Our dealers keep asking for a complete X-ray room for mid-sized hospitals. It should have a remote-controlled tilting table with its own tube, a second tube hung from the ceiling and moved by hand, and an upright detector stand by the wall. Plan on 120 rooms a year. The dealer's technicians install and look after it, so they must be able to swap a failed drive with hand tools.

The table takes a 250 kg patient. Its top must come down to 600 mm for transfers and rise to 1,200 mm for work. It must tilt from flat to fully upright, either way, and get there from its lowest position within a minute. We need 1.8 m of the patient imaged without moving them, a 43 x 43 cm field, oblique views to 35 degrees either way, a tube-to-detector distance from 1.2 to 1.6 m, and 130 mm of sideways shift each way. The operator must be able to press on the abdomen remotely with 100 N, flat or upright, but never more than 200 N. At the wall stand we want exposures from 1.8 m, centred anywhere from 450 to 1,700 mm above the floor. Reckon on 40 patients a day for ten years. Moving parts must leave the gaps of ISO 13854 (100 mm for a hand, 25 mm for fingers) or stop on contact.

The room has a concrete floor and mounting channels in the ceiling at 2,920 mm. The control cabinet and generator stand apart, and the cabinet gives you 560 V DC and 4.5 kW. Keep the installed equipment under 2.4 tonnes. It's a heated indoor room, and everything gets wiped down with disinfectant. We're a steel fabrication and machining shop, with no foundry and no hardened mould tools.

# The design

**Low for transfer, upright for the examination**

The top is 2,360 mm long, so it swings 1,180 mm either side of its pivot. A fixed pivot would have to stand above that. With the top 183 mm below the pivot, the top could then never come under about 1,000 mm, and the brief asks for 600. So the pivot itself has to rise. The lift travels 755 mm and carries the top from 565 to 1,320 mm. At full height the pivot is at 1,503 mm, and the lower end of the upright table clears the floor by about 320 mm.

Supports at both ends would reduce the bending, but they stand where the table's ends must swing. I use one pedestal behind the table and accept the overhang.

**What the pedestal carries**

The lift moves about 1,145 kg by my mass estimate, patient included: 11.2 kN. With the top shifted outward, the moment about the lift screw is about 12.5 kN m. Two size 45 rails with blocks 460 mm apart take it: 12.5 / 0.46 / 2 = 13.6 kN per block. The tilting torque found below adds 5.7 / 0.46 / 2 = 6.2 kN. Each block is rated at 77 kN. About the base's front edge some 8.4 kN m remains. Four of the six M16 anchors therefore stand at the rear, 324 mm back, at about 6.5 kN each. With the column at one end, the outermost takes about 2 kN more.

The 40 x 10 ball screw needs 11.2 kN. Its gearmotor gives 60 N m x 2π / 0.010 m x 0.9 = 34 kN, and the screw support is good for 28 kN. Taking 52.9 kN as the screw's dynamic rating, its life is (52.9 / 11.2)³, about 105 million turns. Two full strokes per patient for ten years of 300 days need 18 million. The support's bearings, with their 28 kN taken the same way, last 15.6 million turns if every patient weighs 250 kg, and 18 million at about 190 kg.

**Turning through 180 degrees**

A linear actuator on a lever runs into a dead point within a 180 degree sweep. A slewing ring with external teeth does not, and its 410 mm bore lets the cables through. The overhang loads the ring with less than 12 kN m, against its 60.

The worst tilting torque comes with the column at one end and leaning out: 2.9 kN x 0.975 m for the column, 1.7 kN m for its lean, 0.4 for the detector and 0.75 for a patient lying 300 mm off centre. That is 5.7 kN m. A 1,000 N m gearmotor through 17 and 120 teeth gives 6.75 after losses. Its pinion's teeth carry 23.5 kN, about 340 MPa at the root, so the pinion is hardened 42CrMo4.

Behind the table, an upright and a cantilever, both 300 x 120 x 10 mm tube in S355, lead from the hub to the main beam. At the cantilever's cable hole, about 7.3 kN m over 260 cm³ is 28 MPa in bending.

**The table's tube column**

The column runs on size 30 rails behind the main beam. With the table upright its drive must lift 2.9 kN; 80 N m on a 24 mm pinion radius gives 3.3 kN. Two rail brakes of 2.5 kN each hold the column if the pinion fails.

For oblique views the column turns on two preloaded taper roller bearings. With the table upright and the tube fully out, it needs about 2.6 kN m. The tilt's gearmotor and pinion, on a 51-tooth wheel, give 2.85. That keeps one motor type for both axes, but the margin is under a tenth on an estimated mass. The column must be weighed, and lightened or given a stronger gearmotor if it needs more.

The mast, arm and tube head weigh about 106 kg, or 1.04 kN. A self-locking Tr 20 x 4 screw gives 1.3 kN, and a trailing safety nut catches the mast if the thread wears through. The collimator hangs about 0.21 m under the rotation axis and needs about 25 N m; the tube's gearmotor has 45.

**Top, detector and compression**

The top is a carbon sandwich panel between aluminium side rails, with two 50 x 10 mm steel bars bonded into each rail. The steel alone limits the sag to about 3.6 mm under 2,500 N at the middle, or 7 mm if one rail takes everything. There is 8 mm of room. A lead screw at each end shifts the top, with both motors kept in step.

The detector carriage runs on size 20 rails under the top. Upright it weighs about 0.5 kN, against a 3.3 kN drive.

The compressor parks in front of the column and swings a laminate arm onto the central ray, so no metal lies in the beam. A force cell ends the stroke at 150 N. A clutch slips at 110 N, or 190 N with the slide's weight. On the cone's 60 mm flat, 190 N is 67 kPa.

**Balancing the ceiling tube**

A counterweight would add about 90 kg to the mass that the operator pushes about. Two compression springs do the job instead, but their force grows as they are pressed. Their rope therefore winds on a spiral whose radius falls as the force rises. By estimate, the lift on the hoist ropes stays within 2% of 905 N over the 1,500 mm stroke; this is to be tested. There are two 3 mm hoist ropes, and a centrifugal catch stops the drum if a spring or its rope fails. Magnet brakes hold the drum, the swivel and the tube's tilt.

The wall detector runs on two size 20 rails. A chain and a 50 kg steel block (250 x 60 x 425 mm) balance it.

**Making 120 a year**

Frames are sawn tube and laser- or plasma-cut plate, welded. Welding distorts them, so flat bars are welded on under the long rails and racks of the lift, column and detector, and milled afterwards with a locating shoulder. The slewing ring's two plates are faced after welding, and the column's bearing seats bored.

Steel covers are cut and bent. Large curved covers are vacuum-formed ABS, which needs draft and round edges. A few deep covers are moulded in aluminium tools with 1 degree of draft, and small guards are printed in nylon. Telescope sections and wall columns are extrusions, since each keeps one section over its whole length. Tubes, collimators, detectors, grids, gearmotors, rails and rolling bearings are bought.

**Cables that follow every axis**

Cables loop up inside the pedestal, pass through the slewing ring and divide to the beam and the column. The column's chain has a free length of 2.6 m for ends that part by 2.3 m. The detector's cables run in an energy chain of 90 mm radius, 7.5 times the 12 mm motor cable. A lipped channel keeps that chain in place at any tilt. Two leads pass through the ceiling tube's hollow tilt axis, where they only twist.

**Installing it and swapping a drive**

The pedestal is anchored first, then come the lift carriage, ring and tilting frame. The column slides on from the beam's end before the end stops close it. Detector, covers and top follow, then the ceiling unit and the wall stand.

Each gearmotor contains its own drive, encoder and brake output, and is held by screws. The tilt motor comes out with its pinion on: 95 mm across, through a 100 mm seat. The table must be propped first.

**Check against the brief**

- Patient, 250 kg: met by calculation for the lift, ring, cantilever and top; the whole path awaits a load test. Missed for an upright patient, who needs a footrest that has still to be designed. It must latch at either end for 250 kg, and the table must not tilt steeply toward an end without it.
- Top height: met, 565 to 1,320 mm.
- Upright both ways: met, 90 degrees, with the table fully raised, the ceiling tube and its bridge pushed clear, and the column kept away from the rising end during the tilt, where it would meet the ceiling.
- Under a minute: met, 30 s of lift and 20 s of tilt.
- Coverage: met, 2 x 810 + 430 = 2,050 mm at the detector, with a 430 x 430 mm field.
- Oblique views: met with the table flat, 40 degrees. Missed with the table upright and the column near either end. At the lower end its pivot is 528 mm up, and 35 degrees drops the focus by 662 mm. There is no cheap cure: does the buyer need them there? From the axes' encoders the controller works out where the column's ends lie, and always stops it short of floor and ceiling.
- Tube distance: 1,073 to 1,793 mm. With the ceiling bridge pushed aside, the 1.6 m is met up to a top height of about 1,170 mm. Above that it is missed: the ceiling rails leave about 1,450 mm with the table fully raised. At 1,200 mm, 30 mm are missing: the 96 mm deep rail over the tube must move clear of the tube and its arm, whose lid is only 10 mm lower, and the bridge be recalculated.
- Sideways shift: met, 150 mm each way, and 136 mm with the full field. The side rails' inner edges lie 342 mm from the middle, and at their height the rays pass at most 206 mm from it. Rails 25 mm further in would shadow the field's edge beyond about 110 mm.
- Compression: not yet shown. With the column square to the table the sums give 110 N upright and at most 190 N, but 10 N each way must cover the clutch's spread and the slide's friction. The clutch's limits have to be settled with its maker, then tested. The cone stops 113 mm above the top, which limits its use on very thin patients.
- Wall exposures: met, 427 to 1,807 mm at 1.8 m.
- Ten years: met for the lift screw, and for its support with patients of up to 190 kg on average; ropes, cables and bronze nuts to be tested. The ceiling hose's last span is the weak one, 3.5 m long for 3.4 m; if the tests show that this is too tight, it must be lengthened, and the balancer matched to it.
- ISO 13854: met at the detector's drive (101 mm, with bumpers that stop it on contact). Between column foot and hub cover the drawing leaves 27 mm at the screw heads. Contact pads and edges guard the traps under the table and the tube arm; their stopping distances are to be tested. The lower stops of the lift and the wall stand leave about 123 mm under the shroud's lower rim and under the hand-moved wall detector's box; a foot needs 120. Stops 45 mm lower on the lift and 100 mm lower on the wall stand would leave only 78 and 23 mm. The 2 mm to spare at the hub cover and 3 mm above the floor must also cover tolerances and the buffers' give: these have to be added up, and covers or stops moved to suit. Missed for fingers where the column's foot turns past the travel motor, 7 mm away: a guard or contact edge has to be designed there. Missed for a hand in at least one place without a contact edge: the column's rail ends close to 30 mm. The column carriage needs contact edges at both ends. They must lead its runners and yet clear the end buffers; their shape and the way of their leads have to be worked out.
- Supply: met by estimate. All the table's main axes at rated load together deliver 2.9 kW, and the 24 V supply up to 0.96. That leaves 0.64 kW for losses, but lift and tilt run in turn. If all of them peaked at once they would exceed 4.5 kW, so the controller caps their joint power, with losses and the 24 V supply counted in, and simultaneous starts are to be tested.
- Mass: estimated at 1.8 t, or about 2.05 t summed piece by piece. Both are under 2.4; to be weighed.
- Drive swap: to be tried with a technician for most drives. Put in from the rack's side, the lower screws of the detector and column travel motors would sit behind the rack. Four long screws therefore pass through each gearbox from its back, and the motor comes out with its pinion on: 52 mm across, through a 55 mm seat. Their heads are sunk, since the column's foot turns past 7 mm behind the travel motor. The detector's motor is reached from below, with its drive cover off. Missed for column travel: the foot must come off first, and needs about 280 mm behind it. Hub cover and shroud leave that only near the ends of the travel; elsewhere the column must first come off the beam with a hoist. Either a foot that parts at its sides or a way to release the brakes by hand and push the column along has to be worked out.
- Disinfectant: to be tested. The covers are smooth, but the vents leave the equipment without an ingress rating.

**Open points**

- The model doesn't have the footrest, the column carriage's contact edges, a ceiling rail clear of the tube, a travel motor that comes out wherever the column stands, or finger protection at that motor.
- All five hold up its release, first of all the footrest and the contact edges.

design.py (build123d, millimetres) builds the pieces and their assembly, and ends with product, the parts list, where each made piece names the folder of its shop programs. Its other words: bodies: what moves as one, the first standing still; joins: how the copies of a body hold; joints: a tree, each at 0 in the pose drawn; stops: copies that meet at the end of a range; couples: gears, screws, belts and cables; springs: their two ends; cables: drawn only; order: each copy with the way it comes from, and how far; show: about six seconds of the product at work; stands: false if it is held, hung or bolted down; mounted: what a wall, door or bench holds; carries: the load of its use; yearly: how many are made in a year; spec: the ratings, loads, sizes and flows of such a product; drives: what moves each axis; tools: tool points with their payload; tolerances: datums, sizes and fits that matter, by piece. Part 1 of 7:

FILE: design.py
"""X-ray room: remote-controlled tilting table, ceiling tube and wall stand."""

import functools
import math
from contextlib import contextmanager

from build123d import *


# Stock
SKIN = 1.5  # steel covers
SHELL = 3  # plastic covers
DRAFT = 1  # of the moulded covers
BENT_WALL = 2  # grips
SEAT_GRIP, DRUM_GRIP, BUSH_GRIP = 0.04, 0.025, 0.05  # interference at the taper bearings, the drum's bearings and the bronze bushes
WHEEL_GRIP = 0.08  # the angle wheel is shrunk on, H7/u6: that holds 4900 N m before its keys bear
PITCH = {3: 0.5, 4: 0.7, 5: 0.8, 6: 1, 8: 1.25, 10: 1.5, 12: 1.75, 16: 2}  # ISO 261 coarse threads
CLEARANCE = {3: 3.4, 4: 4.5, 5: 5.5, 6: 6.6, 8: 9, 10: 11, 12: 13.5, 16: 17.5}  # ISO 273 medium
SCREW_STANDARDS = {"Cap": "ISO4762", "Button": "ISO7380", "Flat": "ISO10642", "Set": "ISO4026"}
CAP_HEAD = {3: 5.5, 4: 7, 5: 8.5, 6: 10, 8: 13, 10: 16, 12: 18, 16: 24}
BUTTON_HEAD = {3: 5.7, 4: 7.6, 5: 9.5, 6: 10.5}
STANDOFF_STUD = {3: 6, 4: 6, 5: 8, 6: 10}
NUTS = {"ISO7040 M8": (8, 13, 6.8, 9.2), "ISO7040 M12": (12, 18, 10.8, 14.4), "ISO4032 M10": (10, 16, 8.4, 8.4)}  # thread, flats, hexagon, height

# Profile rails, ISO 12090: rail width, height, screw, counterbore, its depth, hole pitch;
# block height, gap, width, length, steel length, holes along, across, thread
GUIDES = {
    20: dict(wide=20, high=17.5, screw=5, bore=9.5, sink=8.5, pitch=60, top=30, gap=4.6, block=44, long=78, steel=50, along=36, across=32, thread=5),
    30: dict(wide=28, high=26, screw=8, bore=14, sink=12, pitch=80, top=45, gap=6, block=60, long=98, steel=70, along=40, across=40, thread=8),
    45: dict(wide=45, high=38, screw=12, bore=20, sink=17, pitch=105, top=70, gap=9.5, block=86, long=140, steel=97, along=60, across=60, thread=10),
}
# Right-angle gearmotors: gearbox side, depth, screw square, screw, pilot, motor side, reach, shaft, its length
LIFT_MOTOR = dict(side=130, deep=130, square=106, screw=10, pilot=75, motor=120, reach=350, shaft=25, out=0)
SLEW_MOTOR = dict(side=130, deep=130, square=100, screw=10, pilot=100, motor=100, reach=255, shaft=40, out=74)
RACK_MOTOR = dict(side=80, deep=85, square=62, screw=6, pilot=55, motor=70, reach=225, shaft=19, out=62, sink=10)  # its screws are sunk so far into its back
SPINDLE_MOTOR_D, SPINDLE_MOTOR_L, SPINDLE_MOTOR_PCD, SPINDLE_PILOT = 60, 165, 48, 32
SPINDLE_D, SPINDLE_LEAD, SPINDLE_END = 20, 4, 14  # Tr 20 x 4, ISO 2904
NUT_D, NUT_L, NUT_FLANGE, NUT_PCD, SAFETY_NUT = 30, 40, 56, 44, (36, 12)
BALL_NUT_D, BALL_NUT_L, BALL_NUT_FLANGE, BALL_NUT_PCD, BALL_LEAD = 36, 50, 58, 47, 5  # ball screw 20 x 5, DIN 69051
TURN_MOTOR_D, TURN_MOTOR_L, TURN_FLANGE, TURN_SCREWS, TURN_HUB, TURN_PCD = 70, 160, (110, 70, 14), (92, 44), 42, 28  # turns the table's tube
RACK_W, RACK_H, RACK_PITCH, RACK_PINION_R, RACK_PINION_L, RACK_LUG_T = 25, 24, 125, 24, 36, 20  # module 2, 24 teeth
BUFFER_D, BUFFER_H, LARGE_BUFFER = 20, 25, 30
CLAMP_AT, CLAMP_BORE, CLIP_AT = 14, 22, 5  # cable clamps: the cable's height, and room for it; a lead's height in its clip
COLUMN_BRAKE_L, COLUMN_BRAKE_SCREWS = 72, (56, 40)
ENCODER, WIRE_AT, WIRE_OUT, SENSOR, SENSOR_MAGNET_H = (50, 64), 52, 32, (40, 14), 6  # position sensors; where a draw wire leaves
PAD_T, CANTILEVER_PAD, DRIVE_PAD, SAFETY_EDGE = 12, (710, 258), (236, 278), (15, 25, 8)  # contact pads under the table; the edge's width, height and grip
DRIVE_BUMPER = (236, 166, 20)  # on both ends of the detector's drive box
ARM_EDGE, ARM_PLAY = (20, 25), (3, 4)  # the safety edge under the tube arm: width, height; its play in the column's notch, beside and below

# Pedestal
PED_X, PED_DEEP, PED_HALF, PED_H, PED_R = -1465, 195, 675, 1730, 45
TOWER_Y, PANEL_STEP, PANEL_Y, STRIP_Y, PLINTH_H = 505, 10, 197, 146, 265
FLOOR_COVER_X, FLOOR_COVER_HALF, FLOOR_COVER_R = -975, 540, 220
BASE_T, HEAD_T = 25, 15
ANCHORS = [(x, y) for x in (-130, 130) for y in (-600, 600)] + [(-130, -450), (-130, 450)]
POST_X, POST_Y, POST = -1410, 277, (200, 120, 12)
# Seats of rails and racks, welded on as flat bars and milled after welding: width, height under the seat, height of the reference shoulder
SEATS = {"Lift rail": (50, 10, 5), "Column rail": (35, 5, 3), "Column rack": (30, 5, 3), "Detector rail": (25, 5, 3), "Detector rack": (30, 5, 3)}
RUNNER_PAD, FACING, MAST_FACING, PILOT_PLAY = (90, 100, 5), 3, 1, 0.1  # what is milled off plates and the mast after welding
SADDLE_FIXTURE, HUB_FIXTURE, FIXTURE_HOLE = (250, 250), (340, 120), 9  # holes that hold these two plates down for facing
LIFT_RANGE, LIFT_BLOCKS, LIFT_RAIL = (-177, 578), (570, 1030), (260, 1690)  # at its lowest, the shroud leaves a foot its 120
LIFT_SCREW_X, LIFT_SCREW_L, LIFT_LEAD, BRIDGE_Z, BRIDGE_T, THRUST_H = -1578, 970, 10, 185, 25, 39
FK_FLANGE, FK_SPIGOT, FK_PCD, FK_SINK, FK_JOURNAL = (93, 117, 32), (75, 30), 95, (17.5, 15), 72  # screw support FK30: square, diagonal, height; spigot; counterbores; the screw's journal
THRUST_SPACER = 15
CHEEK_Y, CHEEK_T, CHEEK_Z, SHELF_Z, SHELF_T = 172, 20, (500, 1100), 510, 20
SADDLE_X, SADDLE_T, LEAD_Y = -1262, 25, 158
INLET, HV_INLET, SIGNAL_INLET = (-440, 150), (-300, 150), (-170, 135)  # in the back panel
LOOP_X, LOOP_TOP, LOOP_CLAMP_Z = (-1425, -1325), 1350, 985  # the cables' standing loops

# Tilt
TILT_Z, TILT_RANGE = 925, (-90, 90)
MODULE, RING_TEETH, PINION_TEETH, WHEEL_TEETH, GEAR_W = 5, 120, 17, 51, 46
BACKLASH = {RING_TEETH: 0.3, PINION_TEETH: 0.04, WHEEL_TEETH: 0.04}  # off each tooth; the column's mesh leaves the focus 0.7 to 1.2 of play
RING_X, RING_H, RING_RACE, RING_BORE, RING_PCD = SADDLE_X + SADDLE_T, 56, 500, 410, (548, 450)
HUB_X, HUB_T, HUB_R = RING_X + RING_H, 25, 300
PINION_SEAT, PINION_KEY, WHEEL_KEY, KEYWAY_R = 34, (12, 23.5), (18, 34.5), 0.5  # keyways to DIN 6885: width, reach from the axis; the corner's radius
TILT_CENTRES = MODULE * (RING_TEETH + PINION_TEETH) / 2
SHROUD_X, SHROUD_DEEP, SHROUD_Z, SHROUD_CROWN, SHROUD_EDGE = -1162, 40, (305, 1782), 72, 14
SHROUD_TOP, SHROUD_WAIST, SHROUD_FOOT, SHROUD_RIM, SHROUD_SCREWS = 566, 482, 550, 574, (460, 127)
GLOW_R, GLOW_W, SHROUD_HOLE = 440, 16, 442
HUB_COVER_X, HUB_COVER_Y, HUB_COVER_Z, HUB_COVER_R, HUB_COVER_DRAFT = -1008, 292, (410, 1385), 45, 6
CHAIN_X, CHAIN_D, CHAIN_BORE, CHAIN_LINK, CHAIN_FLANGE = -1110, 62, 50, 36, (72, 108, 8)
CHAIN_BOW = [(-290, 1255), (-384, 1250), (-520, 1245), (-598, 1335), (-575, 1458), (-443, 1594), (-186, 1659), (60, 1635)]
YOKE, YOKE_X, YOKE_Z, YOKE_TOP = (300, 120, 10), HUB_X + HUB_T, 280, 1080

# Table
TABLE_HALF, TOP_Z, TOP_HALF = 1180, 742, 415
BEAM, BEAM_X, BEAM_Z, BEAM_HALF = (100, 250, 8), -530, 400, 1135
END_ARM_Y, END_ARM_T, END_ARM_Z, BEAM_CAP_T = 1073, 20, 626, 8
TUBE, RACK_TUBE, TRACK_X, TRACK_Z, RUNNER_SHIM = (60, 60, 5), (60, 80, 5), (-400, 235), 494, 1  # the detector's two tracks
TRACK_TOP = TRACK_Z + TUBE[1]
DETECTOR_SEAT_Z, DETECTOR_RACK_X = TRACK_TOP + SEATS["Detector rail"][1], TRACK_X[0] + RACK_TUBE[0] / 2 + SEATS["Detector rack"][1]
TRAY_Z, TRAY_T, TRAY_HALF, DETECTOR_RANGE, DETECTOR = 590, 6, 245, (-810, 810), (500, 490, 45)
DETECTOR_RACK_Z, DETECTOR_BLOCKS, DRIVE_BOX = 501, 150, (-340, -90, 140, 293)  # the box stops 121 short of the end arms; ISO 13854 asks 100 for a hand
DRIVE_BOX_TOP, DRIVE_PORT = 470, (-45, 525, 36)  # where the cables enter the box: y, z, diameter
GUARD = (-233, 245)
LINK, LINK_ROOM, LINK_R = (64, 28), (50, 21), 90  # the detector's energy chain: outside, inside, and its radius, 7.5 diameters of the motor cable
LINK_X, LINK_Z, LINK_END_Y, LINK_BEND_Y, DRIVER_T = -25, 388, (40, 100), 525, 4  # its lower run, its two ends and its bend
TROUGH_X, TROUGH_Z, TROUGH_LIP, TROUGH_SCREWS, CHAIN_TRAY_Y = (-62, 12), (372.5, 586), 24, (420, 465), (-1020, 1045)
CHAIN_TRAY = [(TROUGH_X[0], TROUGH_Z[1] - TROUGH_LIP), *[(TROUGH_X[i], TROUGH_Z[k], 4.5) for i, k in ((0, 1), (1, 1), (1, 0), (0, 0))], (TROUGH_X[0], TROUGH_Z[0] + TROUGH_LIP)]
FEED, FEED_CLAMPS = (-1050, 453, 36), (-385, -75)  # where the chain's cables leave the main beam: y, z, diameter; their clamps on the near end arm
CHAMBER_HALF, CHAMBER_T, CHAMBER_SCREWS, GRID_RANGE = 240, 6, 456, (0, 620)
GRID_HALF, GRID_T, GRID_ROOM, GRID_SLOT, GRID_GRIP, GRID_MAGNET = 222, 4, 5, 8, {"Grid": 271, "Wall grid": 312}, (5, 40, 4)  # the grids draw out along X
GRID_SLOT_L = 2 * GRID_HALF + 10
WELL_X, WELL_HALF, WELL_LIP = 222, 1050, 666  # the covers beside the X-ray field, over the detector's way
END_REAR, END_TOP, END_RIM, END_FACE, END_BEVEL = -546, 650, 1107, 1176, 40
END_SCREWS, OVAL_SCREWS, END_PANEL_T = [(-515, 624), (-515, 438)], [(183, 612), (171, 497)], 4
END_OVAL = (-40, 400, 242, 175)  # the end panel: centre, half width, depth, radius at its ends
FRONT_X, FASCIA_TOP, SEAM_Z, FASCIA_Y, CONSOLE_HALF = 357, 683, 646, (330, 1050), 328
LEDGE, NOSE, BELLY_Z, BELLY_END = (323, 545), (357, 505), 372, -60
BELLY = [(BELLY_END, BELLY_Z), (185, BELLY_Z, 330), (*NOSE, 3), LEDGE]
FASCIA = [(322, 550), (FRONT_X, 590, 110), (FRONT_X, FASCIA_TOP)]
FASCIA_SCREW_Z, CORNER_SCREW_Z = 664, 640
RIB_Y, RIB_T = (305, 388, 992), 10
NEAR_RIB_Y, NEAR_SEAM, NEAR_GAP = -857, (-818, -370), 4  # the near fascia has a second screw, a shorter seam and a gap along its top
SCOOP_X, SCOOP_FLAT, SCOOP_HALF = 277, 150, 285
SCOOP_WALL = 2.6  # the sheet thins on the scoop's floor
KEYPAD_HALF, KEYPAD_H, KEYPAD_T = 230, 112, 22
KEYS = [(x, y) for x in (-140, -112, -84, 84, 112, 140) for y in (22, 48)] + [(x, y) for x in (-112, -84, 84, 112) for y in (74,)] + [(x, 20) for x in (-45, -15, 15, 45)]
KEYPAD_LCD, KEYPAD_POCKET, KEYPAD_SLOT, STOP_AT = (120, 38, 62), (-165, -65, 12, 68, 12), (-72, -40, 49, 59), (184, 27)
STOP_HOLE, STOP_POCKET = 16.5, (26, 16)
BAR, BAR_Y, BAR_Z, BAR_HALF, SHIFT_RANGE = (35, 35, 3), 1135, 656, 383, (-150, 150)
SHIFT_SCREW, SHIFT_BRACKET_X, SHIFT_BLOCKS = (1130, 585), -250, 125
SIDE_RAIL, TOP_PANEL, TOP_BUSH_Z, CARRIER_T, CARRIER_Z, FOOTREST_HOLE = (73, 51), (355, 1146, 14), 713, 20, (724, 738), (298, 703, 6)
RAIL_GROOVE, RAIL_HOLLOW, STIFFENER, STIFFENER_X, SHIFT_PLATE_T = (59, 14.6), (-55, -9, -37.5, -13.5), (50, 10), -31, 10

# Column
COLUMN_RAILS, COLUMN_BLOCKS, COLUMN_RANGE, COLUMN_RACK_Z, COLUMN_DRIVE_Y = (450, 605), 89, (-975, 975), 489, 116
COLUMN_SEAT = BEAM_X - SEATS["Column rail"][1]
CARRIAGE_X, CARRIAGE_T = COLUMN_SEAT - GUIDES[30]["top"], 20
END_BUFFER_X, END_STOP_T, END_STOP_SCREWS = COLUMN_SEAT - 24, 12, ((-505, -460), (490, 565))
FLANGE_PCD, DOWEL = 104, (12, 35)  # of the pivot shaft
PIVOT_Z, ANGLE_RANGE, PINION_BEARING = 560, (-40, 40), 38  # the pinion lies so many degrees above the pivot
ANGLE_CENTRES = MODULE * (WHEEL_TEETH + PINION_TEETH) / 2
TAPER, HOUSING_X, HOUSING_D, WHEEL_BORE, WHEEL_HUB = (65, 100, 23), (-737, -892), 124, 60, 7  # bearing 32013
LOCK_NUT, LOCK_PITCH, LOCK_TRAVEL = (85, 14), 2, 2  # KMK 13 on M65 x 2, and how far it can be turned either way
COLUMN_X, COLUMN_HALF, COLUMN_Z, COLUMN_SEAM, COLUMN_R, COLUMN_CAP_T = (-950, -690), 205, (724, 1825), -815, 38, 3
COLUMN_SCREWS = range(770, COLUMN_Z[1], 205)
STRAP, STRAP_SCREW_Y, PORT_TRIM = (260, 14, 3), 115, (-626, -500, 1756)
SPINE_X, SPINE_T, SPINE_TOP, RIB_THICK, FLOOR_Z = -761.5, 12, 1730, 8, 735
FOOT_X, FOOT_HALF, FOOT_TOP, FOOT_R = -975.5, 305, 722, 148  # it passes the hub cover at 32.5; ISO 13854 asks 25 for fingers
MAST, MAST_Z, FOCUS_RANGE, FOCUS_BLOCKS, FOCUS_RAILS = (100, 120, 6), 772, (0, 720), (1537, 1687), 35
MAST_X = SPINE_X - SPINE_T - GUIDES[20]["top"]
FOCUS_SCREW, PRESS_SCREW, FOCUS_STOP_Z = (-835, -120), (-727, -100), 960
ARM, ARM_X, ARM_Z, ARM_LID = (200, 120, 5), (-1055, -400), 1735, 5
SLOT_HALF, SLOT_Z, PRESS_BLOCKS, PRESS_RANGE, REACH_RANGE = 27, 860, (1455, 1575), (-480, 0), (0, 180)
PRESS_RAIL_GAP = 2  # between the rail's end and the upper buffer
PRESS_HALF, PRESS_SEAM, CONE_D, CONE_Z = 84, 0.2, 70, 1335
REACH, REACH_Z, REACH_ARM, CONE_NECK = 325, 1468, (44, 20), 52  # the cone's arm swings out of the housing to the central ray
CONE_BEAD, CONE_SLITS, CONE_FINGER = (0.6, 3), (8, 1.5), 2  # the cone's catch: overlap and height of its bead; number and width of its slits; its wall
REACH_CASE, REACH_HUB, REACH_PCD, REACH_EARS = (190, 60, 40), 36, 24, (-75, -175)
FORCE_CELL_H, CELL_FLANGE, CELL_BORE, CELL_WAIST = 30, 11, BALL_NUT_D + 1, 44
PRESS_POSTS = [(-635, 1595), (-440, 1553)]
PRESS_OUTLINE = [(-677, 1366, 12), (-440, 1352, 30), (-392, 1448, 45), (-298, 1458, 8), (-313, 1578, 8), (-420, 1578, 50), (-490, 1636, 50), (-677, 1636, 12)]

# Tube heads
FOCUS_Z, TUBE_R, TUBE_HALF, PORT, PORT_PCD, PORT_PLATE_T = 1714, 82, 235, 86, 92, 8
COLLAR_H, COLLIMATOR_DROP, BRASS_D = 20, 118, 112
WINDOW_D, BRASS_BORE = 54, 74  # both pass a circle of 627 at 1 m, round the 430 x 430 field
FAN, FAN_SCREWS, FAN_AT, VENT_D, VENT_PITCH = (92, 25), 82.5, (-115, 32), 10, 13
MOUNT_T, CROSS, CROSS_PCD, SPACER_H, DISC_R, DISC_T = 12, (55, 120, 15), (105, 65), 12, 93, 10
BRAKE_R, BRAKE_BORE, BRAKE_PCD, MAGNET_H, MAGNET_GRIP = 90, 124, 152, 18, 11
STOP_R, STOP_D, LUG_R, BLOCKED, BRAKE_LEAD_R, BRAKE_LEAD_HOLE = 99, 16, 106, 25, 100, 9
DISC_AT = CROSS[2] + SPACER_H
OVAL_AT, OVAL, OVAL_LEAN, OVAL_HALF, OVAL_EDGE, OVAL_DRAFT = (-56, 1734), (273, 112), 12, 285, 22, 2.6
SLEEVE_D, SLEEVE_AT = 48, (150, 1752)
NECK_R, NECK_END, NECK_SCREWS, OVAL_NOTCH, OVAL_SCREWS_Y = 112, -215, (160, 215), (140, 1738), (140, 195)

# Ceiling unit
CEILING_Z, CEILING_RAILS_X, CEILING_RAIL_Y, TRACK = 2920, (-230, 1800), (-2400, 2000), (50, 96)
TRACK_WEB, TRACK_EAR, EAR_PITCH, TRACK_PLAY = 8, 30, 700, 0.5
ROLLER_D, ROLLER_W, ROLLER_DROP, ROLLER_GAP, TRUCK, TRUCK_HALF, TRUCK_ROLLERS = 75.8, 24, 51, 2.3, (90, 8), 330, 270
BRIDGE_X, BRIDGE_GAUGE, BRIDGE_TOP, BRIDGE_RANGE = (-1030, 1970), 205, 2809, (-1280, 1980)
HANG_X, HANG_Y, CROSS_RANGE = 1160, -575, (-1500, 600)
DECK_Z, DECK_T, DECK_X, DECK_HALF, DECK_ROLLERS = 2645, 12, (-912, 170), BRIDGE_GAUGE - ROLLER_GAP, (-600, 120)
DECK_SIDE_T, DECK_BOARD, HOSE_ARM, HOSE_CLIP_H, BRIDGE_CLIP_X = 12, (-38, 67), (90, -315), 50, -400
DECK_CLIP_X, BALANCER = -780, (100, 44, 62)  # the hose balancer: diameter, width, height of its axis
CATCH_D, CATCH_RACE, CATCH_H, CATCH_PCD = 164, 110, 15, (140, 64)
HEIGHT_WIRE, ENCODER_LEAD = (-22, 58), (-175, 27)  # where the telescope's draw wire passes the deck, and the carriage encoder's lead its side
SECTIONS = [(235, 235, 30, 1900), (183, 185, 24, 1663), (124, 135, 18, 1426), (82, 85, 14, 1162)]  # width, depth, corner, lower end
SECTION_WALL, SECTION_BACK, STAGE_RANGE, STAGE_BLOCKS = 4, 8, (-285, 215), (50, 170)
ROPE_X, ROPE_SIDE = (18, 37.5, 48.5), {1: 1, 2: -1}  # the two ropes that keep the stages in step: inner anchor, pulley, outer anchor
SECTION_L, DRUM_X, DRUM_R, DRUM_H, HOIST_ROPE, SHEAVE_R = 755, -240, 142, 22, 3, 32
DRUM_W, DRUM_CUP, DRUM_FLANGE, DRUM_RELIEF = 46, 131, (2.5, 6), 4  # the rim rises round the brake: its width, inner radius; flanges' width and height; run-outs
ROPE_LEAD, SHEAVE_GAUGE, ROPE_SLANT = 8, 6, 30  # a two-start groove, one start for each rope; the sheave's two grooves; how the ropes' ends leave the groove
ROPE_GROOVE = (3.2, 1.2)  # width and depth; its floor is flat
SPIRAL_Z, SPIRAL_H, SPIRAL_START, SPIRAL_LEAD, SPIRAL_GROOVE = 2674, 73, 30, 16, 6  # the rope leaves within 2.5 degrees of its groove
SPIRAL_HALVES, SPIRAL_CHAMFER = (-5, 6), 5  # the half turns at which the groove runs out of both ends
SPIRAL_RADII, SPIRAL_SPARE, SPRING_ROPE, NIPPLE = (40, 47.5, 64), 0.2, 5, (10, 14, 59, 2.5)  # the rope's radius at each turn; turns left at full extension; nipple: size, radius, turn
SPRING, SPRING_X, SPRING_Y, SPRING_Z, GUIDE_ROD_D = (84, 9.5, 748), 30, 138, 2702, 25  # outside, wire, fitted length
SPRING_COILS, SPRING_FREE, SPRING_GUIDE, BUSH_D, BUSH_L = 49, 1368, (60, 580), 32, 50
BLOCK_R, BLOCK_AT, SPRING_PLATE_H, HEIGHT_ENCODER_Z = 50, 66, 104, 90
TENSIONER = BLOCK_R, SPRING_Z - DECK_Z - DECK_T  # in line with the rope as it leaves the sheave, so that the stud is only pulled
HEAD_Y, HEAD_Z, SWIVEL_RANGE, NOD_RANGE = -1095, 1275, (-135, 200), (-200, 120)
NOD_Z = HEAD_Z - 40  # the head tilts about its centre of mass
UPRIGHT_Y, SWIVEL_ARM, SWIVEL_BOX = -918, (120, 60, 4), (118, 1020, 1152)
NOD_BORE, DISC_CLAMP, ARM_CLAMP = 30, (72, 8, 16), (25, -745)  # two leads pass through the hollow tilt axis: their clamps on the head (x, z, height) and the arm
PANEL_FRONT, PANEL_T, PANEL_Z, SCREEN = -1315, 40, 1228, (112, 62)
PANEL_KEYS = [(-137, 47), (-151, 10), (-134, -2), (-121, -20), (-115, -39), (137, 47), (151, 10), (134, -2), (121, -20), (115, -39)]
HOSE_D, HOSE_RIB, SADDLES, SADDLE_SCREWS = 56, 9, [(22, 49), (-66, 34)], 54
BOARD, BOARD_CORNER, BOARD_HOLES = (90, 50, 1.6), 3, (82, 42)
BOARD_SOCKETS = {"bus": (-39, 6), "next": (39, 9.5), "brakes": (39, -7.5), "keys": (11, -19.5), "display": (27, -19.5)}

# Wall stand
WALL_X, WALL_Y, WALL_HALF, WALL_DEEP, WALL_H, WALL_FOOT_T = 1552, 2290, 186, 170, 2210, 15
WALL_SLOT, WALL_CAP_Z, WALL_CAP_NOTCH = 52, 1970, (100, 2060)
WALL_TOP, WALL_RAIL, WALL_RANGE, WALL_BLOCKS = 2090, (78, 40), (-690, 690), 100  # at its lowest, the box leaves a foot its 120
WALL_PORTS = [(118, 18), (174, 95), (135, 158)]
WALL_TOE, WALL_ANCHOR_X, WALL_ANCHOR_Y, WALL_ANCHOR = 48, 150, (-22, WALL_DEEP + 27), (14, 27)  # countersunk M12 anchors before and behind the columns: hole, countersink
WEIGHT, WEIGHT_Y, SPROCKET_R, SPROCKET_Z = (250, 60, 425), 116, 38, 2150
BUCKY_Y, BUCKY_Z, BUCKY_HALF, BUCKY_HIGH, BUCKY_DEEP, BUCKY_FACE = 1990, 1117, 297, 296, 110, 237
WALL_BOARD, WALL_BUTTON, DETECTOR_LIFT, CHAIN_BAR_D = (-160, -130), (-235, 60), 20, 20
FACE_T, FACE_LEDGE, WALL_WIRE, WALL_LEAD, WALL_OUTLET = 5, (18, 12), (-76, 96), (-60, 157), (-60, 270, 1150)
GRIP_D, GRIP_Y, GRIP_BAR_X = 22, 2150, 262
GRIP = [(272, -245), (356, -245, 55), (385, 0, 600), (356, 245, 55), (272, 245)]
BOW_X, BOW_Z, BOW_L, BOW_Y, BOW_D, BOW_FOOT = 121, (1655, 1848), 475, 2060, 20, 1527

# Materials and finishes
S355, S235, DC01, C45 = "structural steel S355", "mild steel S235", "steel DC01", "steel C45"
PLATE_AL, PROFILE_AL, SHEET_AL, ABS, PA12, POM, LAMINATE = "aluminium 6061-T6", "aluminium 6063-T6", "aluminium 5052-H32", "ABS", "PA12", "acetal (POM)", "phenolic laminate"
WHITE, DARK, GREY, BLUE_GREY, FRAME = "#eceef3 paint", "#6e6d78 paint", "#9697a2 paint", "#a3aec4 paint", "#41454d paint"
WHITE_PLASTIC, GREY_PLASTIC, CREAM_PLASTIC, BLACK_PLASTIC = "#eceef3 plastic", "#9697a2 plastic", "#dedbcc plastic", "black plastic"
ZINC, BLACKENED, ANODISED = "zinc steel", "blackened steel", "anodised aluminium"


# ---------------------------------------------------------------- outlines

def shifted(corners, by, closed=True):
    """Corners (x, y, radius) moved sideways, to the right of their run."""
    points, out = [Vector(c[0], c[1]) for c in corners], []
    for k, corner in enumerate(corners):
        inward, onward = points[k] - points[k - 1], points[(k + 1) % len(points)] - points[k]
        if not closed:
            inward, onward = (onward if k == 0 else inward), (inward if k == len(points) - 1 else onward)
        a, b = inward.normalized(), onward.normalized()
        moved = points[k] + Vector(a.Y + b.Y, -a.X - b.X) * (by / (1 + a.dot(b)))
        radius = corner[2] if len(corner) > 2 else 0
        out.append((moved.X, moved.Y, max(radius + by * math.copysign(1, a.cross(b).Z), 0) if radius else 0))
    return out


def run(corners, closed=True):
    """Lines and tangent arcs through corners (x, y) or (x, y, radius)."""
    points, stops = [Vector(c[0], c[1]) for c in corners], []
    for k, corner in enumerate(corners):
        if len(corner) < 3 or not corner[2]:
            stops.append((points[k], None, points[k]))
            continue
        back, on = (points[k - 1] - points[k]).normalized(), (points[(k + 1) % len(points)] - points[k]).normalized()
        half = math.radians(back.get_angle(on)) / 2
        leg, rise = corner[2] / math.tan(half), corner[2] / math.sin(half) - corner[2]
        stops.append((points[k] + back * leg, points[k] + (back + on).normalized() * rise, points[k] + on * leg))
    edges = []
    for k, (start, middle, end) in enumerate(stops):
        if middle is not None:
            edges.append(Edge.make_three_point_arc(start, middle, end))
        following = stops[(k + 1) % len(stops)][0]
        if (closed or k < len(stops) - 1) and (following - end).length > 1e-6:
            edges.append(Edge.make_line(end, following))
    return edges


def outline(corners):
    """A face in the XY plane from its corners."""
    face = Face(Wire(run(corners)))
    return face if face.normal_at().Z > 0 else -face


def both_sides(corners):
    """The corners of the right half, going up, and their mirror images."""
    return [*corners, *[(-c[0], *c[1:]) for c in reversed(corners) if c[0]]]


def oblong(x0, x1, y0, y1, radius=0):
    return outline([(x0, y0, radius), (x1, y0, radius), (x1, y1, radius), (x0, y1, radius)])


def folded(corners, thickness):
    """The section of a bent sheet, which lies to the right of the run."""
    other = shifted(corners, thickness, closed=False)
    ends = [Edge.make_line(corners[k][:2], other[k][:2]) for k in (0, -1)]
    face = Face(Wire([*run(corners, False), *run(other, False), *ends]))
    return face if face.normal_at().Z > 0 else -face


def polar(radius, degrees):
    return radius * math.cos(math.radians(degrees)), radius * math.sin(math.radians(degrees))


def circle_of(diameter, count, first=0):
    return [polar(diameter / 2, first + 360 * k / count) for k in range(count)]


def grid(xs, ys):
    return [(x, y) for x in xs for y in ys]


def square_of(x, y=None):
    return grid((-x / 2, x / 2), (-(y or x) / 2, (y or x) / 2))


def spread(length, pitch):
    """Evenly spaced places about the middle of a length."""
    count = int((length - 30) // pitch) + 1
    return [(k - (count - 1) / 2) * pitch for k in range(count)]


def gear_outline(teeth):
    """Involute teeth of 20 degrees, one of them on +X."""
    pitch, backlash = MODULE * teeth / 2, BACKLASH[teeth]
    base, root, tip = pitch * math.cos(math.radians(20)), pitch - 1.25 * MODULE, pitch + MODULE
    involute = lambda r: math.tan(a := math.acos(min(base / r, 1))) - a
    half = lambda r: math.degrees((math.pi * MODULE / 2 - backlash) / (2 * pitch) + involute(pitch) - involute(r))
    land = lambda r: math.pi * MODULE / 4 - 1.25 * MODULE * math.tan(math.radians(20)) + backlash / 2 - 0.5 * math.exp(root - r)  # half the hob's rounded tip
    hobbed = lambda r: 180 / teeth - math.degrees((a := math.acos(root / r)) + (land(r) - r * math.sin(a)) / pitch)
    low = max(base, root)
    flank = [low, (low + pitch) / 2, pitch, (pitch + tip) / 2, tip]
    edges = []
    for k in range(teeth):
        point = lambda r, side, turn=360 * k / teeth: polar(r, turn + side * (hobbed(r) if r < low else half(r)))
        for side in (-1, 1):
            edges += [Edge.make_three_point_arc(*[point(r, side) for r in flank[i:i + 3]]) for i in (0, 2)]
            if low > root:
                edges += [Edge.make_three_point_arc(*[point(r, side) for r in radii]) for radii in ((root, root + 0.3, root + 1), (root + 1, root + 2.2, low))]
        edges.append(Edge.make_three_point_arc(point(tip, -1), point(tip, 0), point(tip, 1)))
        edges.append(Edge.make_three_point_arc(point(root, 1), polar(root, 360 * (k + 0.5) / teeth), point(root, -1, 360 * (k + 1) / teeth)))
    face = Face(Wire(edges))
    return face if face.normal_at().Z > 0 else -face


# ---------------------------------------------------------------- bodies that several pieces share

WAYS = {"+X": (1, 0, 0), "-X": (-1, 0, 0), "+Y": (0, 1, 0), "-Y": (0, -1, 0), "+Z": (0, 0, 1), "-Z": (0, 0, -1)}
RIGHT = {"+X": "+Y", "-X": "-Y", "+Y": "-X", "-Y": "+X", "+Z": "+X", "-Z": "+X"}
LOW = (Align.CENTER, Align.CENTER, Align.MIN)


def at(x=0, y=0, z=0, up="+Z", right=None):
    """A place whose own Z points to up. Lying on a side, its Y points to the ceiling unless right says otherwise."""
    right = right or RIGHT[up]
    return Plane((x, y, z), WAYS.get(right, right), WAYS.get(up, up)).location


def spots(place, points, z=0):
    return [place * Pos(x, y, z) for x, y in points]


def block(x0, x1, y0, y1, z0, z1, radius=0):
    return Solid.extrude(Pos(0, 0, z0) * oblong(x0, x1, y0, y1, radius), (0, 0, z1 - z0))


def rod(diameter, z0, z1, place=Location()):
    return Solid.make_cylinder(diameter / 2, z1 - z0, Plane(place * Pos(0, 0, z0)))


def plate(corners, thickness, holes=(), windows=()):
    """A flat piece on z = 0: its outline, round holes (x, y, diameter) and windows."""
    with BuildPart() as part:
        with BuildSketch():
            add(outline(corners) if isinstance(corners, list) else corners)
            for x, y, diameter in holes:
                with Locations((x, y)):
                    Circle(diameter / 2, mode=Mode.SUBTRACT)
            for window in windows:
                add(window, mode=Mode.SUBTRACT)
        extrude(amount=thickness)
    return part.part


def hollow_section(size, length, openings=()):
    """A length of rectangular tube to EN 10219 along Z, less its openings."""
    wide, high, wall = size
    with BuildPart() as part:
        with BuildSketch():
            RectangleRounded(wide, high, 2 * wall)
            RectangleRounded(wide - 2 * wall, high - 2 * wall, wall, mode=Mode.SUBTRACT)
        extrude(amount=length)
        for opening in openings:
            add(opening, mode=Mode.SUBTRACT)
    return part.part


def turned(corners):
    """A body of revolution about Z from its corners (radius, z)."""
    with BuildPart() as part:
        with BuildSketch(Plane.XZ):
            add(outline(corners))
        revolve(axis=Axis.Z)
    return part.part


def grown(core, by):
    """A body with rounded edges, so much larger all round than its core."""
    return core.offset_3d([], by, kind=Kind.ARC) if by else core


def tub(plan, high, edge, wall=0):
    """A drafted body on z = 0 with a rounded top edge, or what lies a wall further in; plan(out) is its outline, so much larger."""
    with BuildPart() as body:
        extrude(plan(-wall), high - wall, taper=DRAFT)
        fillet(body.faces().sort_by(Axis.Z)[-1].edges(), edge - wall)
    return body.part


def notch(low, high, deep, place):
    """A drafted gap in a moulding's rim, between two places along X."""
    lean = deep * math.tan(math.radians(2 * DRAFT))
    return Solid.extrude(place * Plane.XZ.offset(-15).location * outline([(low, 0), (high, 0), (high - lean, deep, 3), (low + lean, deep, 3)]), Plane(place).y_dir * -30)


def formed(mould, trim):
    """A vacuum-formed shell over mould(0), trimmed to a box."""
    with BuildPart() as part:
        add(mould(SHELL))
        add(mould(0), mode=Mode.SUBTRACT)
        add(trim, mode=Mode.INTERSECT)
    return part.part


# ---------------------------------------------------------------- the parts list

PIECES, MAKERS, PLACES, HOLES, BODIES, JOINS, ORDER, STOPS = {}, {}, {}, {}, {}, [], [], []
steps = [ORDER]


def piece(name, **entry):
    """Enters a piece in the parts list. Its screw holes follow from the screws that the assembly puts into it."""
    def enter(blank):
        @functools.cache
        def finished():
            cutters = [cutter for hole in screw_holes(name) for cutter in hole_cutters(hole)]
            if not cutters:
                return finished.blank()
            with BuildPart() as part:
                add(finished.blank())
                add(cutters, mode=Mode.SUBTRACT)
            return part.part
        finished.blank, finished.piece = functools.cache(blank), name
        PIECES[name], MAKERS[name] = entry, finished
        return finished
    return enter


def made(name, material, finish, **more):
    return piece(name, folder=name.lower().replace(" ", "_"), material=material, finish=finish, **more)


def bought(name, as_sold, grams, finish="bright steel", material="steel", **more):
    return piece(name, bought=as_sold, grams=grams, finish=finish, material=material, **more)


def female(d, start, end, pitch=None):
    return {"male": False, "d": d, "pitch": pitch or PITCH[d], "from": list(start), "to": list(end)}


def male(d, start, end, pitch=None):
    return {**female(d, start, end, pitch), "male": True}


@functools.cache
def screw_holes(name):
    """The piece's screw holes, each with its mouth, way in, kind and depth; a tapped hole goes through a wall that is too thin for a blind one."""
    holes = []
    for hole in HOLES.get(name, {}).values():
        mouth, way, d = hole["place"].position, -Plane(hole["place"]).z_dir, hole["d"]
        hole = {**hole, "at": mouth, "way": way, "through": hole["kind"] != "tapped"}
        if hole["kind"] == "tapped" and "bought" not in PIECES[name]:
            crossings = sorted((point - mouth).dot(way) for point, _ in MAKERS[name].blank().find_intersection_points(Axis(mouth, way)))
            wall = next((c for c in crossings if c > 0.6), hole["deep"])
            if wall < hole["deep"] + 2 * PITCH[d] + 0.3 * d + 1.5:
                hole.update(through=True, deep=wall)
        holes.append(hole)
    return holes


def hole_cutters(hole):
    d, deep, place = hole["d"], hole["deep"], hole["place"]
    if hole["kind"] == "tapped":
        if hole["through"]:
            return [rod(d, -deep - 1, 1, place)]
        return [rod(d, -deep, 1, place), rod(d - PITCH[d], -deep - 2 * PITCH[d], -deep, place)]
    cutters = [rod(CLEARANCE[d], -deep - 1, 1, place)]
    if hole["kind"] == "sunk":
        cutters.append(Solid.make_cone(d / 2, 1.12 * d + 0.5, 0.62 * d + 0.5, Plane(place * Pos(0, 0, -0.62 * d))))
    return cutters


def place_of(copy):
    name, _, number = copy.rpartition("-")
    return PLACES[name][int(number) - 1]


def body_of(copy):
    return next(body for body, members in BODIES.items() if copy in members)


def copy_of(name, body, place):
    """One more copy of a piece, which a later step puts in."""
    PLACES.setdefault(name, []).append(place)
    BODIES.setdefault(body, []).append(copy := f"{name}-{len(PLACES[name])}")
    return copy


def step(members, way=None, travel=100, **more):
    """The next step of assembly; way is where the pieces come from, or a list of moves from their place outward."""
    if isinstance(way, list):
        more["path"] = [list(move) for move in way]
    elif way is not None:
        more.update({"from": list(WAYS.get(way, way) if isinstance(way, str) else way), "travel": travel})
    steps[-1].append({"put": list(members), **more})


def put(name, body, place, way=None, travel=100, **joins):
    """Puts in one copy; joins name the copies that it is welded, glued or pressed to."""
    step([copy := copy_of(name, body, place)], way, travel)
    for kind, others in joins.items():
        JOINS.extend([copy, other, kind] for other in ([others] if isinstance(others, str) else others))
    return copy


@contextmanager
def group(name, way=None, travel=100):
    """What is put in here is built aside, and goes in as one."""
    steps.append(inner := [])
    yield
    steps.pop()
    steps[-1].append({"group": name, "steps": inner})
    step(["@" + name], way, travel)


def drill(copy, place, kind, d, deep):
    """Notes a screw hole in a copy's piece, in the piece's own coordinates."""
    name, own = copy.rpartition("-")[0], place_of(copy).inverse() * place
    key = tuple(round(v, 1) + 0.0 for v in (*own.position, *Plane(own).z_dir))
    if "bought" in PIECES[name]:
        if kind != "tapped" or PIECES[name].get("tapped_as_sold"):
            return
        if key not in HOLES.get(name, {}):
            PIECES[name].setdefault("threads", []).append(female(d, own.position, (own * Pos(0, 0, -deep)).position))
    HOLES.setdefault(name, {}).setdefault(key, {"place": own, "kind": kind, "d": d, "deep": deep})


def fit(names, places, travel, aside=None):
    """Screws that point the same way go in at one step; where they stand in a well, they come from aside."""
    ways = {}
    for name, place in zip(names, places):
        ways.setdefault(tuple(round(v, 4) + 0.0 for v in Plane(place).z_dir), []).append(name)
    for way, members in ways.items():
        step(members, [[travel * v for v in way], aside] if aside else way, travel)


def screws(head, d, length, places, through, into, grip, sunk=0, aside=None):
    """Screws whose heads bear at the places, so far sunk; they pass a grip of the copies in through and hold in the copy into."""
    name = f"{head} screw M{d}x{length}"
    if name not in PIECES:
        piece(name, bought=f"{SCREW_STANDARDS[head]} M{d}x{length}")(functools.partial(make_screw, head, d, length))
    for place in places:
        for k, copy in enumerate([through] if isinstance(through, str) else through):
            drill(copy, place, "sunk" if head == "Flat" and k == 0 else "clear", d, grip)
        drill(into, place * Pos(0, 0, -grip), "tapped", d, math.ceil(length - grip + 1.5 * PITCH[d]))
    fit(names := [copy_of(name, body_of(into), place) for place in places], places, length + sunk + 5, aside)
    return names


def studs(name, d, stud, places, into):
    """Standoffs, buffers and rollers that stand on the places and are screwed in by their own studs."""
    for place in places:
        drill(into, place, "tapped", d, math.ceil(stud + 1.5 * PITCH[d]))
    fit(names := [copy_of(name, body_of(into), place) for place in places], places, stud + 5)
    return names


def nuts(standard, places, body):
    d, _, _, high = NUTS[standard]
    name = f"Nut M{d}"
    if name not in PIECES:
        piece(name, bought=standard)(functools.partial(make_nut, standard))
    fit([copy_of(name, body, place) for place in places], places, high + 12)


def through_studs(name, d, wall, places, through):
    """Rollers, brakes and buffers whose studs pass a wall and take a lock nut."""
    for place in places:
        drill(through, place, "clear", d, wall)
    fit(names := [copy_of(name, body_of(through), place) for place in places], places, 32)
    nuts(f"ISO7040 M{d}", [place * Pos(0, 0, -wall) * Rot(180, 0, 0) for place in places], body_of(through))
    return names


def standoffs(d, length, places, into):
    name = f"Standoff M{d}x{length:g}"
    if name not in PIECES:
        threads = [male(d, (0, 0, 0), (0, 0, -STANDOFF_STUD[d])), female(d, (0, 0, length), (0, 0, length - min(length - 2, 12)))]
        bought(name, f"hexagon standoff M{d} x {length:g}, male and female", round(0.018 * d * d * length), ZINC, threads=threads, tapped_as_sold=True)(functools.partial(make_standoff, d, length))
    return studs(name, d, STANDOFF_STUD[d], places, into)


def make_bush(hole, wall):
    radius = hole / 2
    lip = [(radius - 1.2, -wall - 3), (radius - 0.4, -wall - 3), (radius + 0.6, -wall - 0.4), (radius + 0.6, -wall), (radius, -wall)]
    return turned([*lip, (radius, 0), (radius + 3, 0), (radius + 3, 2), (radius - 1.2, 2)])


def cable_bush(hole, wall, place, into):
    """Lines a hole that cables pass."""
    name = f"Cable bush {hole}x{wall:g}"
    bought(name, f"cable grommet for a hole of {hole} in a wall of {wall:g}", math.ceil(hole / 16), "black rubber", "rubber")(functools.partial(make_bush, hole, wall))
    put(name, body_of(into), place, tuple(Plane(place).z_dir), 12, snap=into)


def on_standoffs(d, length, posts, cover, thickness):
    """Button screws through a cover into its standoffs."""
    for post in posts:
        screws("Button", d, 10 if d > 3 else 6, [place_of(post) * Pos(0, 0, length + thickness)], cover, post, thickness)
    last = [steps[-1].pop() for _ in posts]
    steps[-1].append({**last[0], "put": [member for one in reversed(last) for member in one["put"]]})


def copies(name):
    return [MAKERS[name]().moved(place) for place in PLACES[name]]


# ---------------------------------------------------------------- standard parts and bought units

def make_screw(head, d, length):
    """A socket screw; the head bears on z = 0."""
    tip = [(0, -length), (d / 2 - 0.4, -length), (d / 2, 0.4 - length)]
    crown = {"Cap": lambda: [(d / 2, 0), (CAP_HEAD[d] / 2, 0), (CAP_HEAD[d] / 2, 0.9 * d), (CAP_HEAD[d] / 2 - 0.1 * d, d), (0, d)],
             "Button": lambda: [(d / 2, 0), (BUTTON_HEAD[d] / 2, 0), (BUTTON_HEAD[d] / 2, 0.1 * d), (0.7 * d, 0.38 * d), (0.4 * d, 0.55 * d), (0, 0.55 * d)],
             "Flat": lambda: [(d / 2, -0.62 * d), (1.12 * d, 0), (0, 0)],
             "Set": lambda: [(d / 2, 0), (0, 0)]}[head]()
    with BuildPart() as screw:
        add(turned(tip + crown))
        with BuildSketch(Plane.XY.offset(crown[-1][1])):
            RegularPolygon({"Cap": 0.4, "Set": 0.25}.get(head, 0.31) * d, 6, major_radius=False)
        extrude(amount=-0.4 * d, mode=Mode.SUBTRACT)
    return screw.part


def make_nut(standard):
    d, flats, hexagon, high = NUTS[standard]
    with BuildPart() as nut:
        with BuildSketch():
            RegularPolygon(flats / 2, 6, major_radius=False)
        extrude(amount=hexagon)
        Cylinder(0.47 * flats, high, align=LOW)  # the locking collar
        Hole(d / 2)
    return nut.part


def make_standoff(d, length):
    with BuildPart() as standoff:
        with BuildSketch():
            RegularPolygon(0.8 * d + 0.3, 6, major_radius=False)
        extrude(amount=length)
        add(rod(d, -STANDOFF_STUD[d], 0))
        add(rod(d, length - min(length - 2, 12), length), mode=Mode.SUBTRACT)
    return standoff.part


def rail_bar(size, length, play=0):
    """A profile rail's section, drawn along X."""
    half, high = GUIDES[size]["wide"] / 2 + play, GUIDES[size]["high"]
    side = [(half, -play), (half, 0.45 * high), (0.75 * half, 0.58 * high), (0.75 * half, 0.68 * high), (half, 0.8 * high), (half, high + play)]
    return extrude(Plane.YZ * outline(both_sides(side)), length / 2, both=True, mode=Mode.PRIVATE)


def profile_rail(size, length):
    guide = GUIDES[size]
    with BuildPart() as rail:
        add(rail_bar(size, length))
        with Locations(*[(x, 0, guide["high"]) for x in spread(length, guide["pitch"])]):
            CounterBoreHole(CLEARANCE[guide["screw"]] / 2, guide["bore"] / 2, guide["sink"])
    return rail.part


def runner_block(size):
    guide = GUIDES[size]
    with BuildPart() as runner:
        with Locations((0, 0, guide["gap"])):
            Box(guide["steel"], guide["block"], guide["top"] - guide["gap"], align=LOW)
            Box(guide["long"], guide["block"] - 2, guide["top"] - guide["gap"] - 1.5, align=LOW)  # end caps and wipers
        add(rail_bar(size, guide["long"] + 2, 0.05), mode=Mode.SUBTRACT)
    return runner.part


RAILS = {"Lift rail": (45, LIFT_RAIL[1] - LIFT_RAIL[0]), "Column rail": (30, 2224), "Detector rail": (20, 1970), "Shift rail": (20, 624), "Focus rail": (20, 956),
         "Compressor rail": (20, 710), "Telescope rail": (20, 694), "Wall rail": (20, 1654)}


def rail_entry(name):
    size, length = RAILS[name]
    return bought(name, f"profile rail {size} for ball runner blocks, {length} long", round({20: 2.2, 30: 4.5, 45: 10.4}[size] * length), "ground steel", "bearing steel")


@rail_entry("Lift rail")
def make_lift_rail():
    return profile_rail(*RAILS["Lift rail"])


@rail_entry("Column rail")
def make_column_rail():
    return profile_rail(*RAILS["Column rail"])


@rail_entry("Detector rail")
def make_detector_rail():
    return profile_rail(*RAILS["Detector rail"])


@rail_entry("Shift rail")
def make_shift_rail():
    return profile_rail(*RAILS["Shift rail"])


@rail_entry("Focus rail")
def make_focus_rail():
    return profile_rail(*RAILS["Focus rail"])


@rail_entry("Compressor rail")
def make_compressor_rail():
    return profile_rail(*RAILS["Compressor rail"])


@rail_entry("Telescope rail")
def make_telescope_rail():
    return profile_rail(*RAILS["Telescope rail"])


@rail_entry("Wall rail")
def make_wall_rail():
    return profile_rail(*RAILS["Wall rail"])


@bought("Runner 20", "ball bearing runner block for profile rail 20, 17.8 kN", 300, "ground steel", "bearing steel")
def make_runner_20():
    return runner_block(20)


@bought("Runner 30", "ball bearing runner block for profile rail 30, 38.7 kN", 880, "ground steel", "bearing steel")
def make_runner_30():
    return runner_block(30)


@bought("Runner 45", "ball bearing runner block for profile rail 45, 77 kN", 2730, "ground steel", "bearing steel")
def make_runner_45():
    return runner_block(45)

def gearmotor_case(m, bore):
    """A right-angle servo gearmotor: its face on z = 0, the motor along +X with brake, encoder and drive at its end."""
    with BuildPart() as case:
        Box(m["side"], m["side"], m["deep"], align=LOW)
        chamfer(case.edges().filter_by(Axis.Z), 0.06 * m["side"])
        add(rod(m["pilot"] - 0.04, -3, 0))
        with BuildSketch(Plane.YZ.offset(m["side"] / 2)):
            with Locations((0, m["deep"] / 2)):
                RectangleRounded(m["motor"], m["motor"], 0.15 * m["motor"])
        extrude(amount=m["reach"] - m["side"] / 2 - 60)
        with Locations(at(m["reach"] - 60, 0, m["deep"] / 2, "+X")):
            Cylinder(0.48 * m["motor"], 40, align=LOW)  # brake
            Cylinder(0.38 * m["motor"], 60, align=LOW)  # encoder and plug
        add(rod(bore + 0.1, -3, m["deep"] - 10), mode=Mode.SUBTRACT)
    return case.part


LIFT_GEARMOTOR = "servo gearmotor 560 V 1.5 kW, bevel gearbox 20:1, 60 N m, hollow shaft 25 with clamp ring, with brake, absolute encoder and drive"
SLEW_GEARMOTOR = "servo gearmotor 560 V 1.1 kW, bevel and planetary gearbox 320:1, 1000 N m, shaft 40 with two keys, with brake, absolute encoder and drive"
RACK_GEARMOTOR = "servo gearmotor 560 V 0.75 kW, bevel gearbox 50:1, 80 N m, with four through holes for screws from its back, keyed shaft 19, with brake, absolute encoder and drive"
SPINDLE_GEARMOTOR = "servo gearmotor 560 V 150 W, planetary 5:1, 2.4 N m, hollow shaft 14 with clamp ring and thrust bearings, with brake, multi-turn absolute encoder and drive"
CLUTCH_GEARMOTOR = "servo gearmotor 24 V 40 W, planetary 5:1, slip clutch 0.1 N m, hollow shaft 14 with clamp ring and thrust bearings, with brake, multi-turn absolute encoder and drive"
TURN_GEARMOTOR = "servo gearmotor 24 V 100 W, strain wave gearbox 160:1, 45 N m, flange output, with spring brake, multi-turn absolute encoder and drive"


@bought("Lift motor", LIFT_GEARMOTOR, 17000, "black paint")
def make_lift_motor():
    return gearmotor_case(LIFT_MOTOR, 45)


@bought("Lift motor shaft", LIFT_GEARMOTOR, 1000)
def make_lift_motor_shaft():
    return turned([(LIFT_MOTOR["shaft"] / 2, -2), (22.5, -2), (22.5, LIFT_MOTOR["deep"] - 10), (LIFT_MOTOR["shaft"] / 2, LIFT_MOTOR["deep"] - 10)])


@bought("Slew motor", SLEW_GEARMOTOR, 18500, "black paint")
def make_slew_motor():
    with BuildPart() as case:
        add(gearmotor_case(SLEW_MOTOR, 48))
        with Locations(*square_of(SLEW_MOTOR["square"])):
            Hole(CLEARANCE[SLEW_MOTOR["screw"]] / 2)
    return case.part


@bought("Slew motor shaft", SLEW_GEARMOTOR, 2400)
def make_slew_motor_shaft():
    radius, out = SLEW_MOTOR["shaft"] / 2 - 0.005, SLEW_MOTOR["out"]
    with BuildPart() as shaft:
        add(turned([(0, -out + 0.3), (radius - 1, -out + 0.3), (radius, 1.3 - out), (radius, -PINION_SEAT), (24, -PINION_SEAT), (24, SLEW_MOTOR["deep"] - 10), (0, SLEW_MOTOR["deep"] - 10)]))
        add(block(KEYWAY_R - PINION_KEY[1], PINION_KEY[1] - KEYWAY_R, 0.02 - PINION_KEY[0] / 2, PINION_KEY[0] / 2 - 0.02, 2 - out, -PINION_SEAT - 2))  # its keys
    return shaft.part


RACK_KEY = RACK_MOTOR["shaft"] / 2 + 2.5


@bought("Rack motor", RACK_GEARMOTOR, 6200, "black paint")
def make_rack_motor():
    with BuildPart() as case:
        add(gearmotor_case(RACK_MOTOR, 25))
        with Locations(*[(x, y, RACK_MOTOR["deep"]) for x, y in square_of(RACK_MOTOR["square"])]):
            CounterBoreHole(CLEARANCE[RACK_MOTOR["screw"]] / 2, 5.5, RACK_MOTOR["sink"])
    return case.part


@bought("Rack motor shaft", RACK_GEARMOTOR, 450)
def make_rack_motor_shaft():
    radius, out = RACK_MOTOR["shaft"] / 2 - 0.005, RACK_MOTOR["out"]
    with BuildPart() as shaft:
        add(turned([(0, -out), (radius - 0.5, -out), (radius, 0.5 - out), (radius, RACK_PINION_L - out), (12.5, RACK_PINION_L - out), (12.5, RACK_MOTOR["deep"] - 10), (0, RACK_MOTOR["deep"] - 10)]))
        add(block(0, RACK_KEY, -2.99, 2.99, 1 - out, RACK_PINION_L - 1 - out))  # its key
    return shaft.part


def spindle_case():
    radius = SPINDLE_MOTOR_D / 2
    return turned([(12.05, -4), (SPINDLE_PILOT / 2 - 0.02, -4), (SPINDLE_PILOT / 2 - 0.02, 0), (radius, 0), (radius, 55), (radius - 2, 55), (radius - 2, SPINDLE_MOTOR_L - 25),
                   (radius - 6, SPINDLE_MOTOR_L - 25), (radius - 6, SPINDLE_MOTOR_L), (0, SPINDLE_MOTOR_L), (0, 40), (12.05, 40)])


def spindle_shaft():
    return turned([(SPINDLE_END / 2, -5), (12, -5), (12, 40), (SPINDLE_END / 2, 40)])


@bought("Spindle motor", SPINDLE_GEARMOTOR, 1750, "black paint")
def make_spindle_motor():
    return spindle_case()


@bought("Spindle motor shaft", SPINDLE_GEARMOTOR, 110)
def make_spindle_motor_shaft():
    return spindle_shaft()


@bought("Compressor motor", CLUTCH_GEARMOTOR, 1600, "black paint")
def make_compressor_motor():
    return spindle_case()


@bought("Compressor motor shaft", CLUTCH_GEARMOTOR, 110)
def make_compressor_motor_shaft():
    return spindle_shaft()


@bought("Turn motor", TURN_GEARMOTOR, 2100, "black paint")
def make_turn_motor():
    long, wide, thick = TURN_FLANGE
    with BuildPart() as case:
        add(plate(oblong(-long / 2, long / 2, -wide / 2, wide / 2, 6), thick, [(x, y, CLEARANCE[5]) for x, y in square_of(*TURN_SCREWS)]))
        add(rod(TURN_MOTOR_D, thick, TURN_MOTOR_L))
        add([rod(CROSS_PCD[1] + 11, 0, 6), rod(TURN_HUB + 0.1, 0, 40)], mode=Mode.SUBTRACT)
    return case.part


@bought("Turn motor shaft", TURN_GEARMOTOR, 600)
def make_turn_motor_shaft():
    radius, out = TURN_HUB / 2, DISC_AT + DISC_T
    return turned([(0, -out), (radius - 1, -out), (radius, 1 - out), (radius, 40), (0, 40)])


SPINDLE_SET = "lead screw Tr 20 x 4 with flanged bronze nut, cut to length"
FOCUS_SET = "lead screw Tr 20 x 4 with flanged bronze nut and trailing safety nut, cut to length"
COMPRESSOR_SET = "rolled ball screw 20 x 5 with flanged nut, cut to length"
SPINDLES = {"Focus screw": 805, "Compressor screw": 745, "Shift screw": 422}


def spindle_entry(name, as_sold=SPINDLE_SET, lead=SPINDLE_LEAD):
    return bought(name, as_sold, round(2.0 * SPINDLES[name]), threads=[male(SPINDLE_D, (0, 0, -5), (0, 0, -SPINDLES[name]), lead)])


def lead_screw(length):
    return turned([(0, -length), (SPINDLE_D / 2 - 2, -length), (SPINDLE_D / 2, 2 - length), (SPINDLE_D / 2, -5), (SPINDLE_END / 2, -5), (SPINDLE_END / 2, 29.5), (SPINDLE_END / 2 - 0.5, 30), (0, 30)])


@spindle_entry("Focus screw", FOCUS_SET)
def make_focus_screw():
    return lead_screw(SPINDLES["Focus screw"])


@spindle_entry("Compressor screw", COMPRESSOR_SET, BALL_LEAD)
def make_compressor_screw():
    return lead_screw(SPINDLES["Compressor screw"])


@spindle_entry("Shift screw")
def make_shift_screw():
    return lead_screw(SPINDLES["Shift screw"])


def flanged_nut(diameter, length, flange):
    """A nut's half section; its flange lies under z = 0."""
    bore = SPINDLE_D / 2 + 0.05
    return [(bore, -10), (flange / 2, -10), (flange / 2, 0), (diameter / 2, 0), (diameter / 2, length - 11), (diameter / 2 - 1, length - 10), (bore, length - 10)]


@bought("Spindle nut", SPINDLE_SET, 260, "bronze", "bronze", threads=[female(SPINDLE_D, (0, 0, -10), (0, 0, NUT_L - 10), SPINDLE_LEAD)])
def make_spindle_nut():
    return turned(flanged_nut(NUT_D, NUT_L, NUT_FLANGE))


@bought("Focus nut", FOCUS_SET, 340, "bronze", "bronze", threads=[female(SPINDLE_D, (0, 0, -12 - SAFETY_NUT[1]), (0, 0, NUT_L - 10), SPINDLE_LEAD)])
def make_focus_nut():
    """The safety nut runs unloaded 2 under the flange, and takes the mast if the thread wears through."""
    (bore, _), *nut = flanged_nut(NUT_D, NUT_L, NUT_FLANGE)
    radius, low = SAFETY_NUT[0] / 2, -12 - SAFETY_NUT[1]
    return turned([(bore, low), (radius, low), (radius, -12), (radius - 4, -12), (radius - 4, -10), *nut])


CELL_SCREWS = circle_of(BALL_NUT_PCD, 4, 45)


@bought("Compressor nut", COMPRESSOR_SET, 310, "grey steel", "bearing steel", threads=[female(SPINDLE_D, (0, 0, -10), (0, 0, BALL_NUT_L - 10), BALL_LEAD)])
def make_compressor_nut():
    with BuildPart() as nut:
        add(turned(flanged_nut(BALL_NUT_D, BALL_NUT_L, BALL_NUT_FLANGE)))
        with Locations(*CELL_SCREWS):
            Hole(CLEARANCE[5] / 2)
    return nut.part


BALL_SCREW_SET = f"ball screw and nut 40 x 10 with safety nut, thread {LIFT_SCREW_L} long, 52.9 kN"


@bought("Lift screw", BALL_SCREW_SET, 9900, material="bearing steel", threads=[male(40, (0, 0, 0), (0, 0, LIFT_SCREW_L), LIFT_LEAD)])
def make_lift_screw():
    return turned([(0, -150), (12, -150), (12.5, -149.5), (12.5, -FK_JOURNAL), (15, -FK_JOURNAL), (15, 0), (20, 0), (20, LIFT_SCREW_L - 2), (18, LIFT_SCREW_L), (0, LIFT_SCREW_L)])


@bought("Lift nut", BALL_SCREW_SET, 2400, "grey steel", "bearing steel", threads=[female(40, (0, 0, -16), (0, 0, 120), LIFT_LEAD)])
def make_lift_nut():
    return turned([(20, -16), (55, -16), (55, 0), (31.5, 0), (31.5, 79), (28, 79), (28, 84), (31.5, 84), (31.5, 120), (20, 120)])


THRUST_UNIT = "flanged screw support FK30, paired angular contact ball bearings with clamp nut, 28 kN"
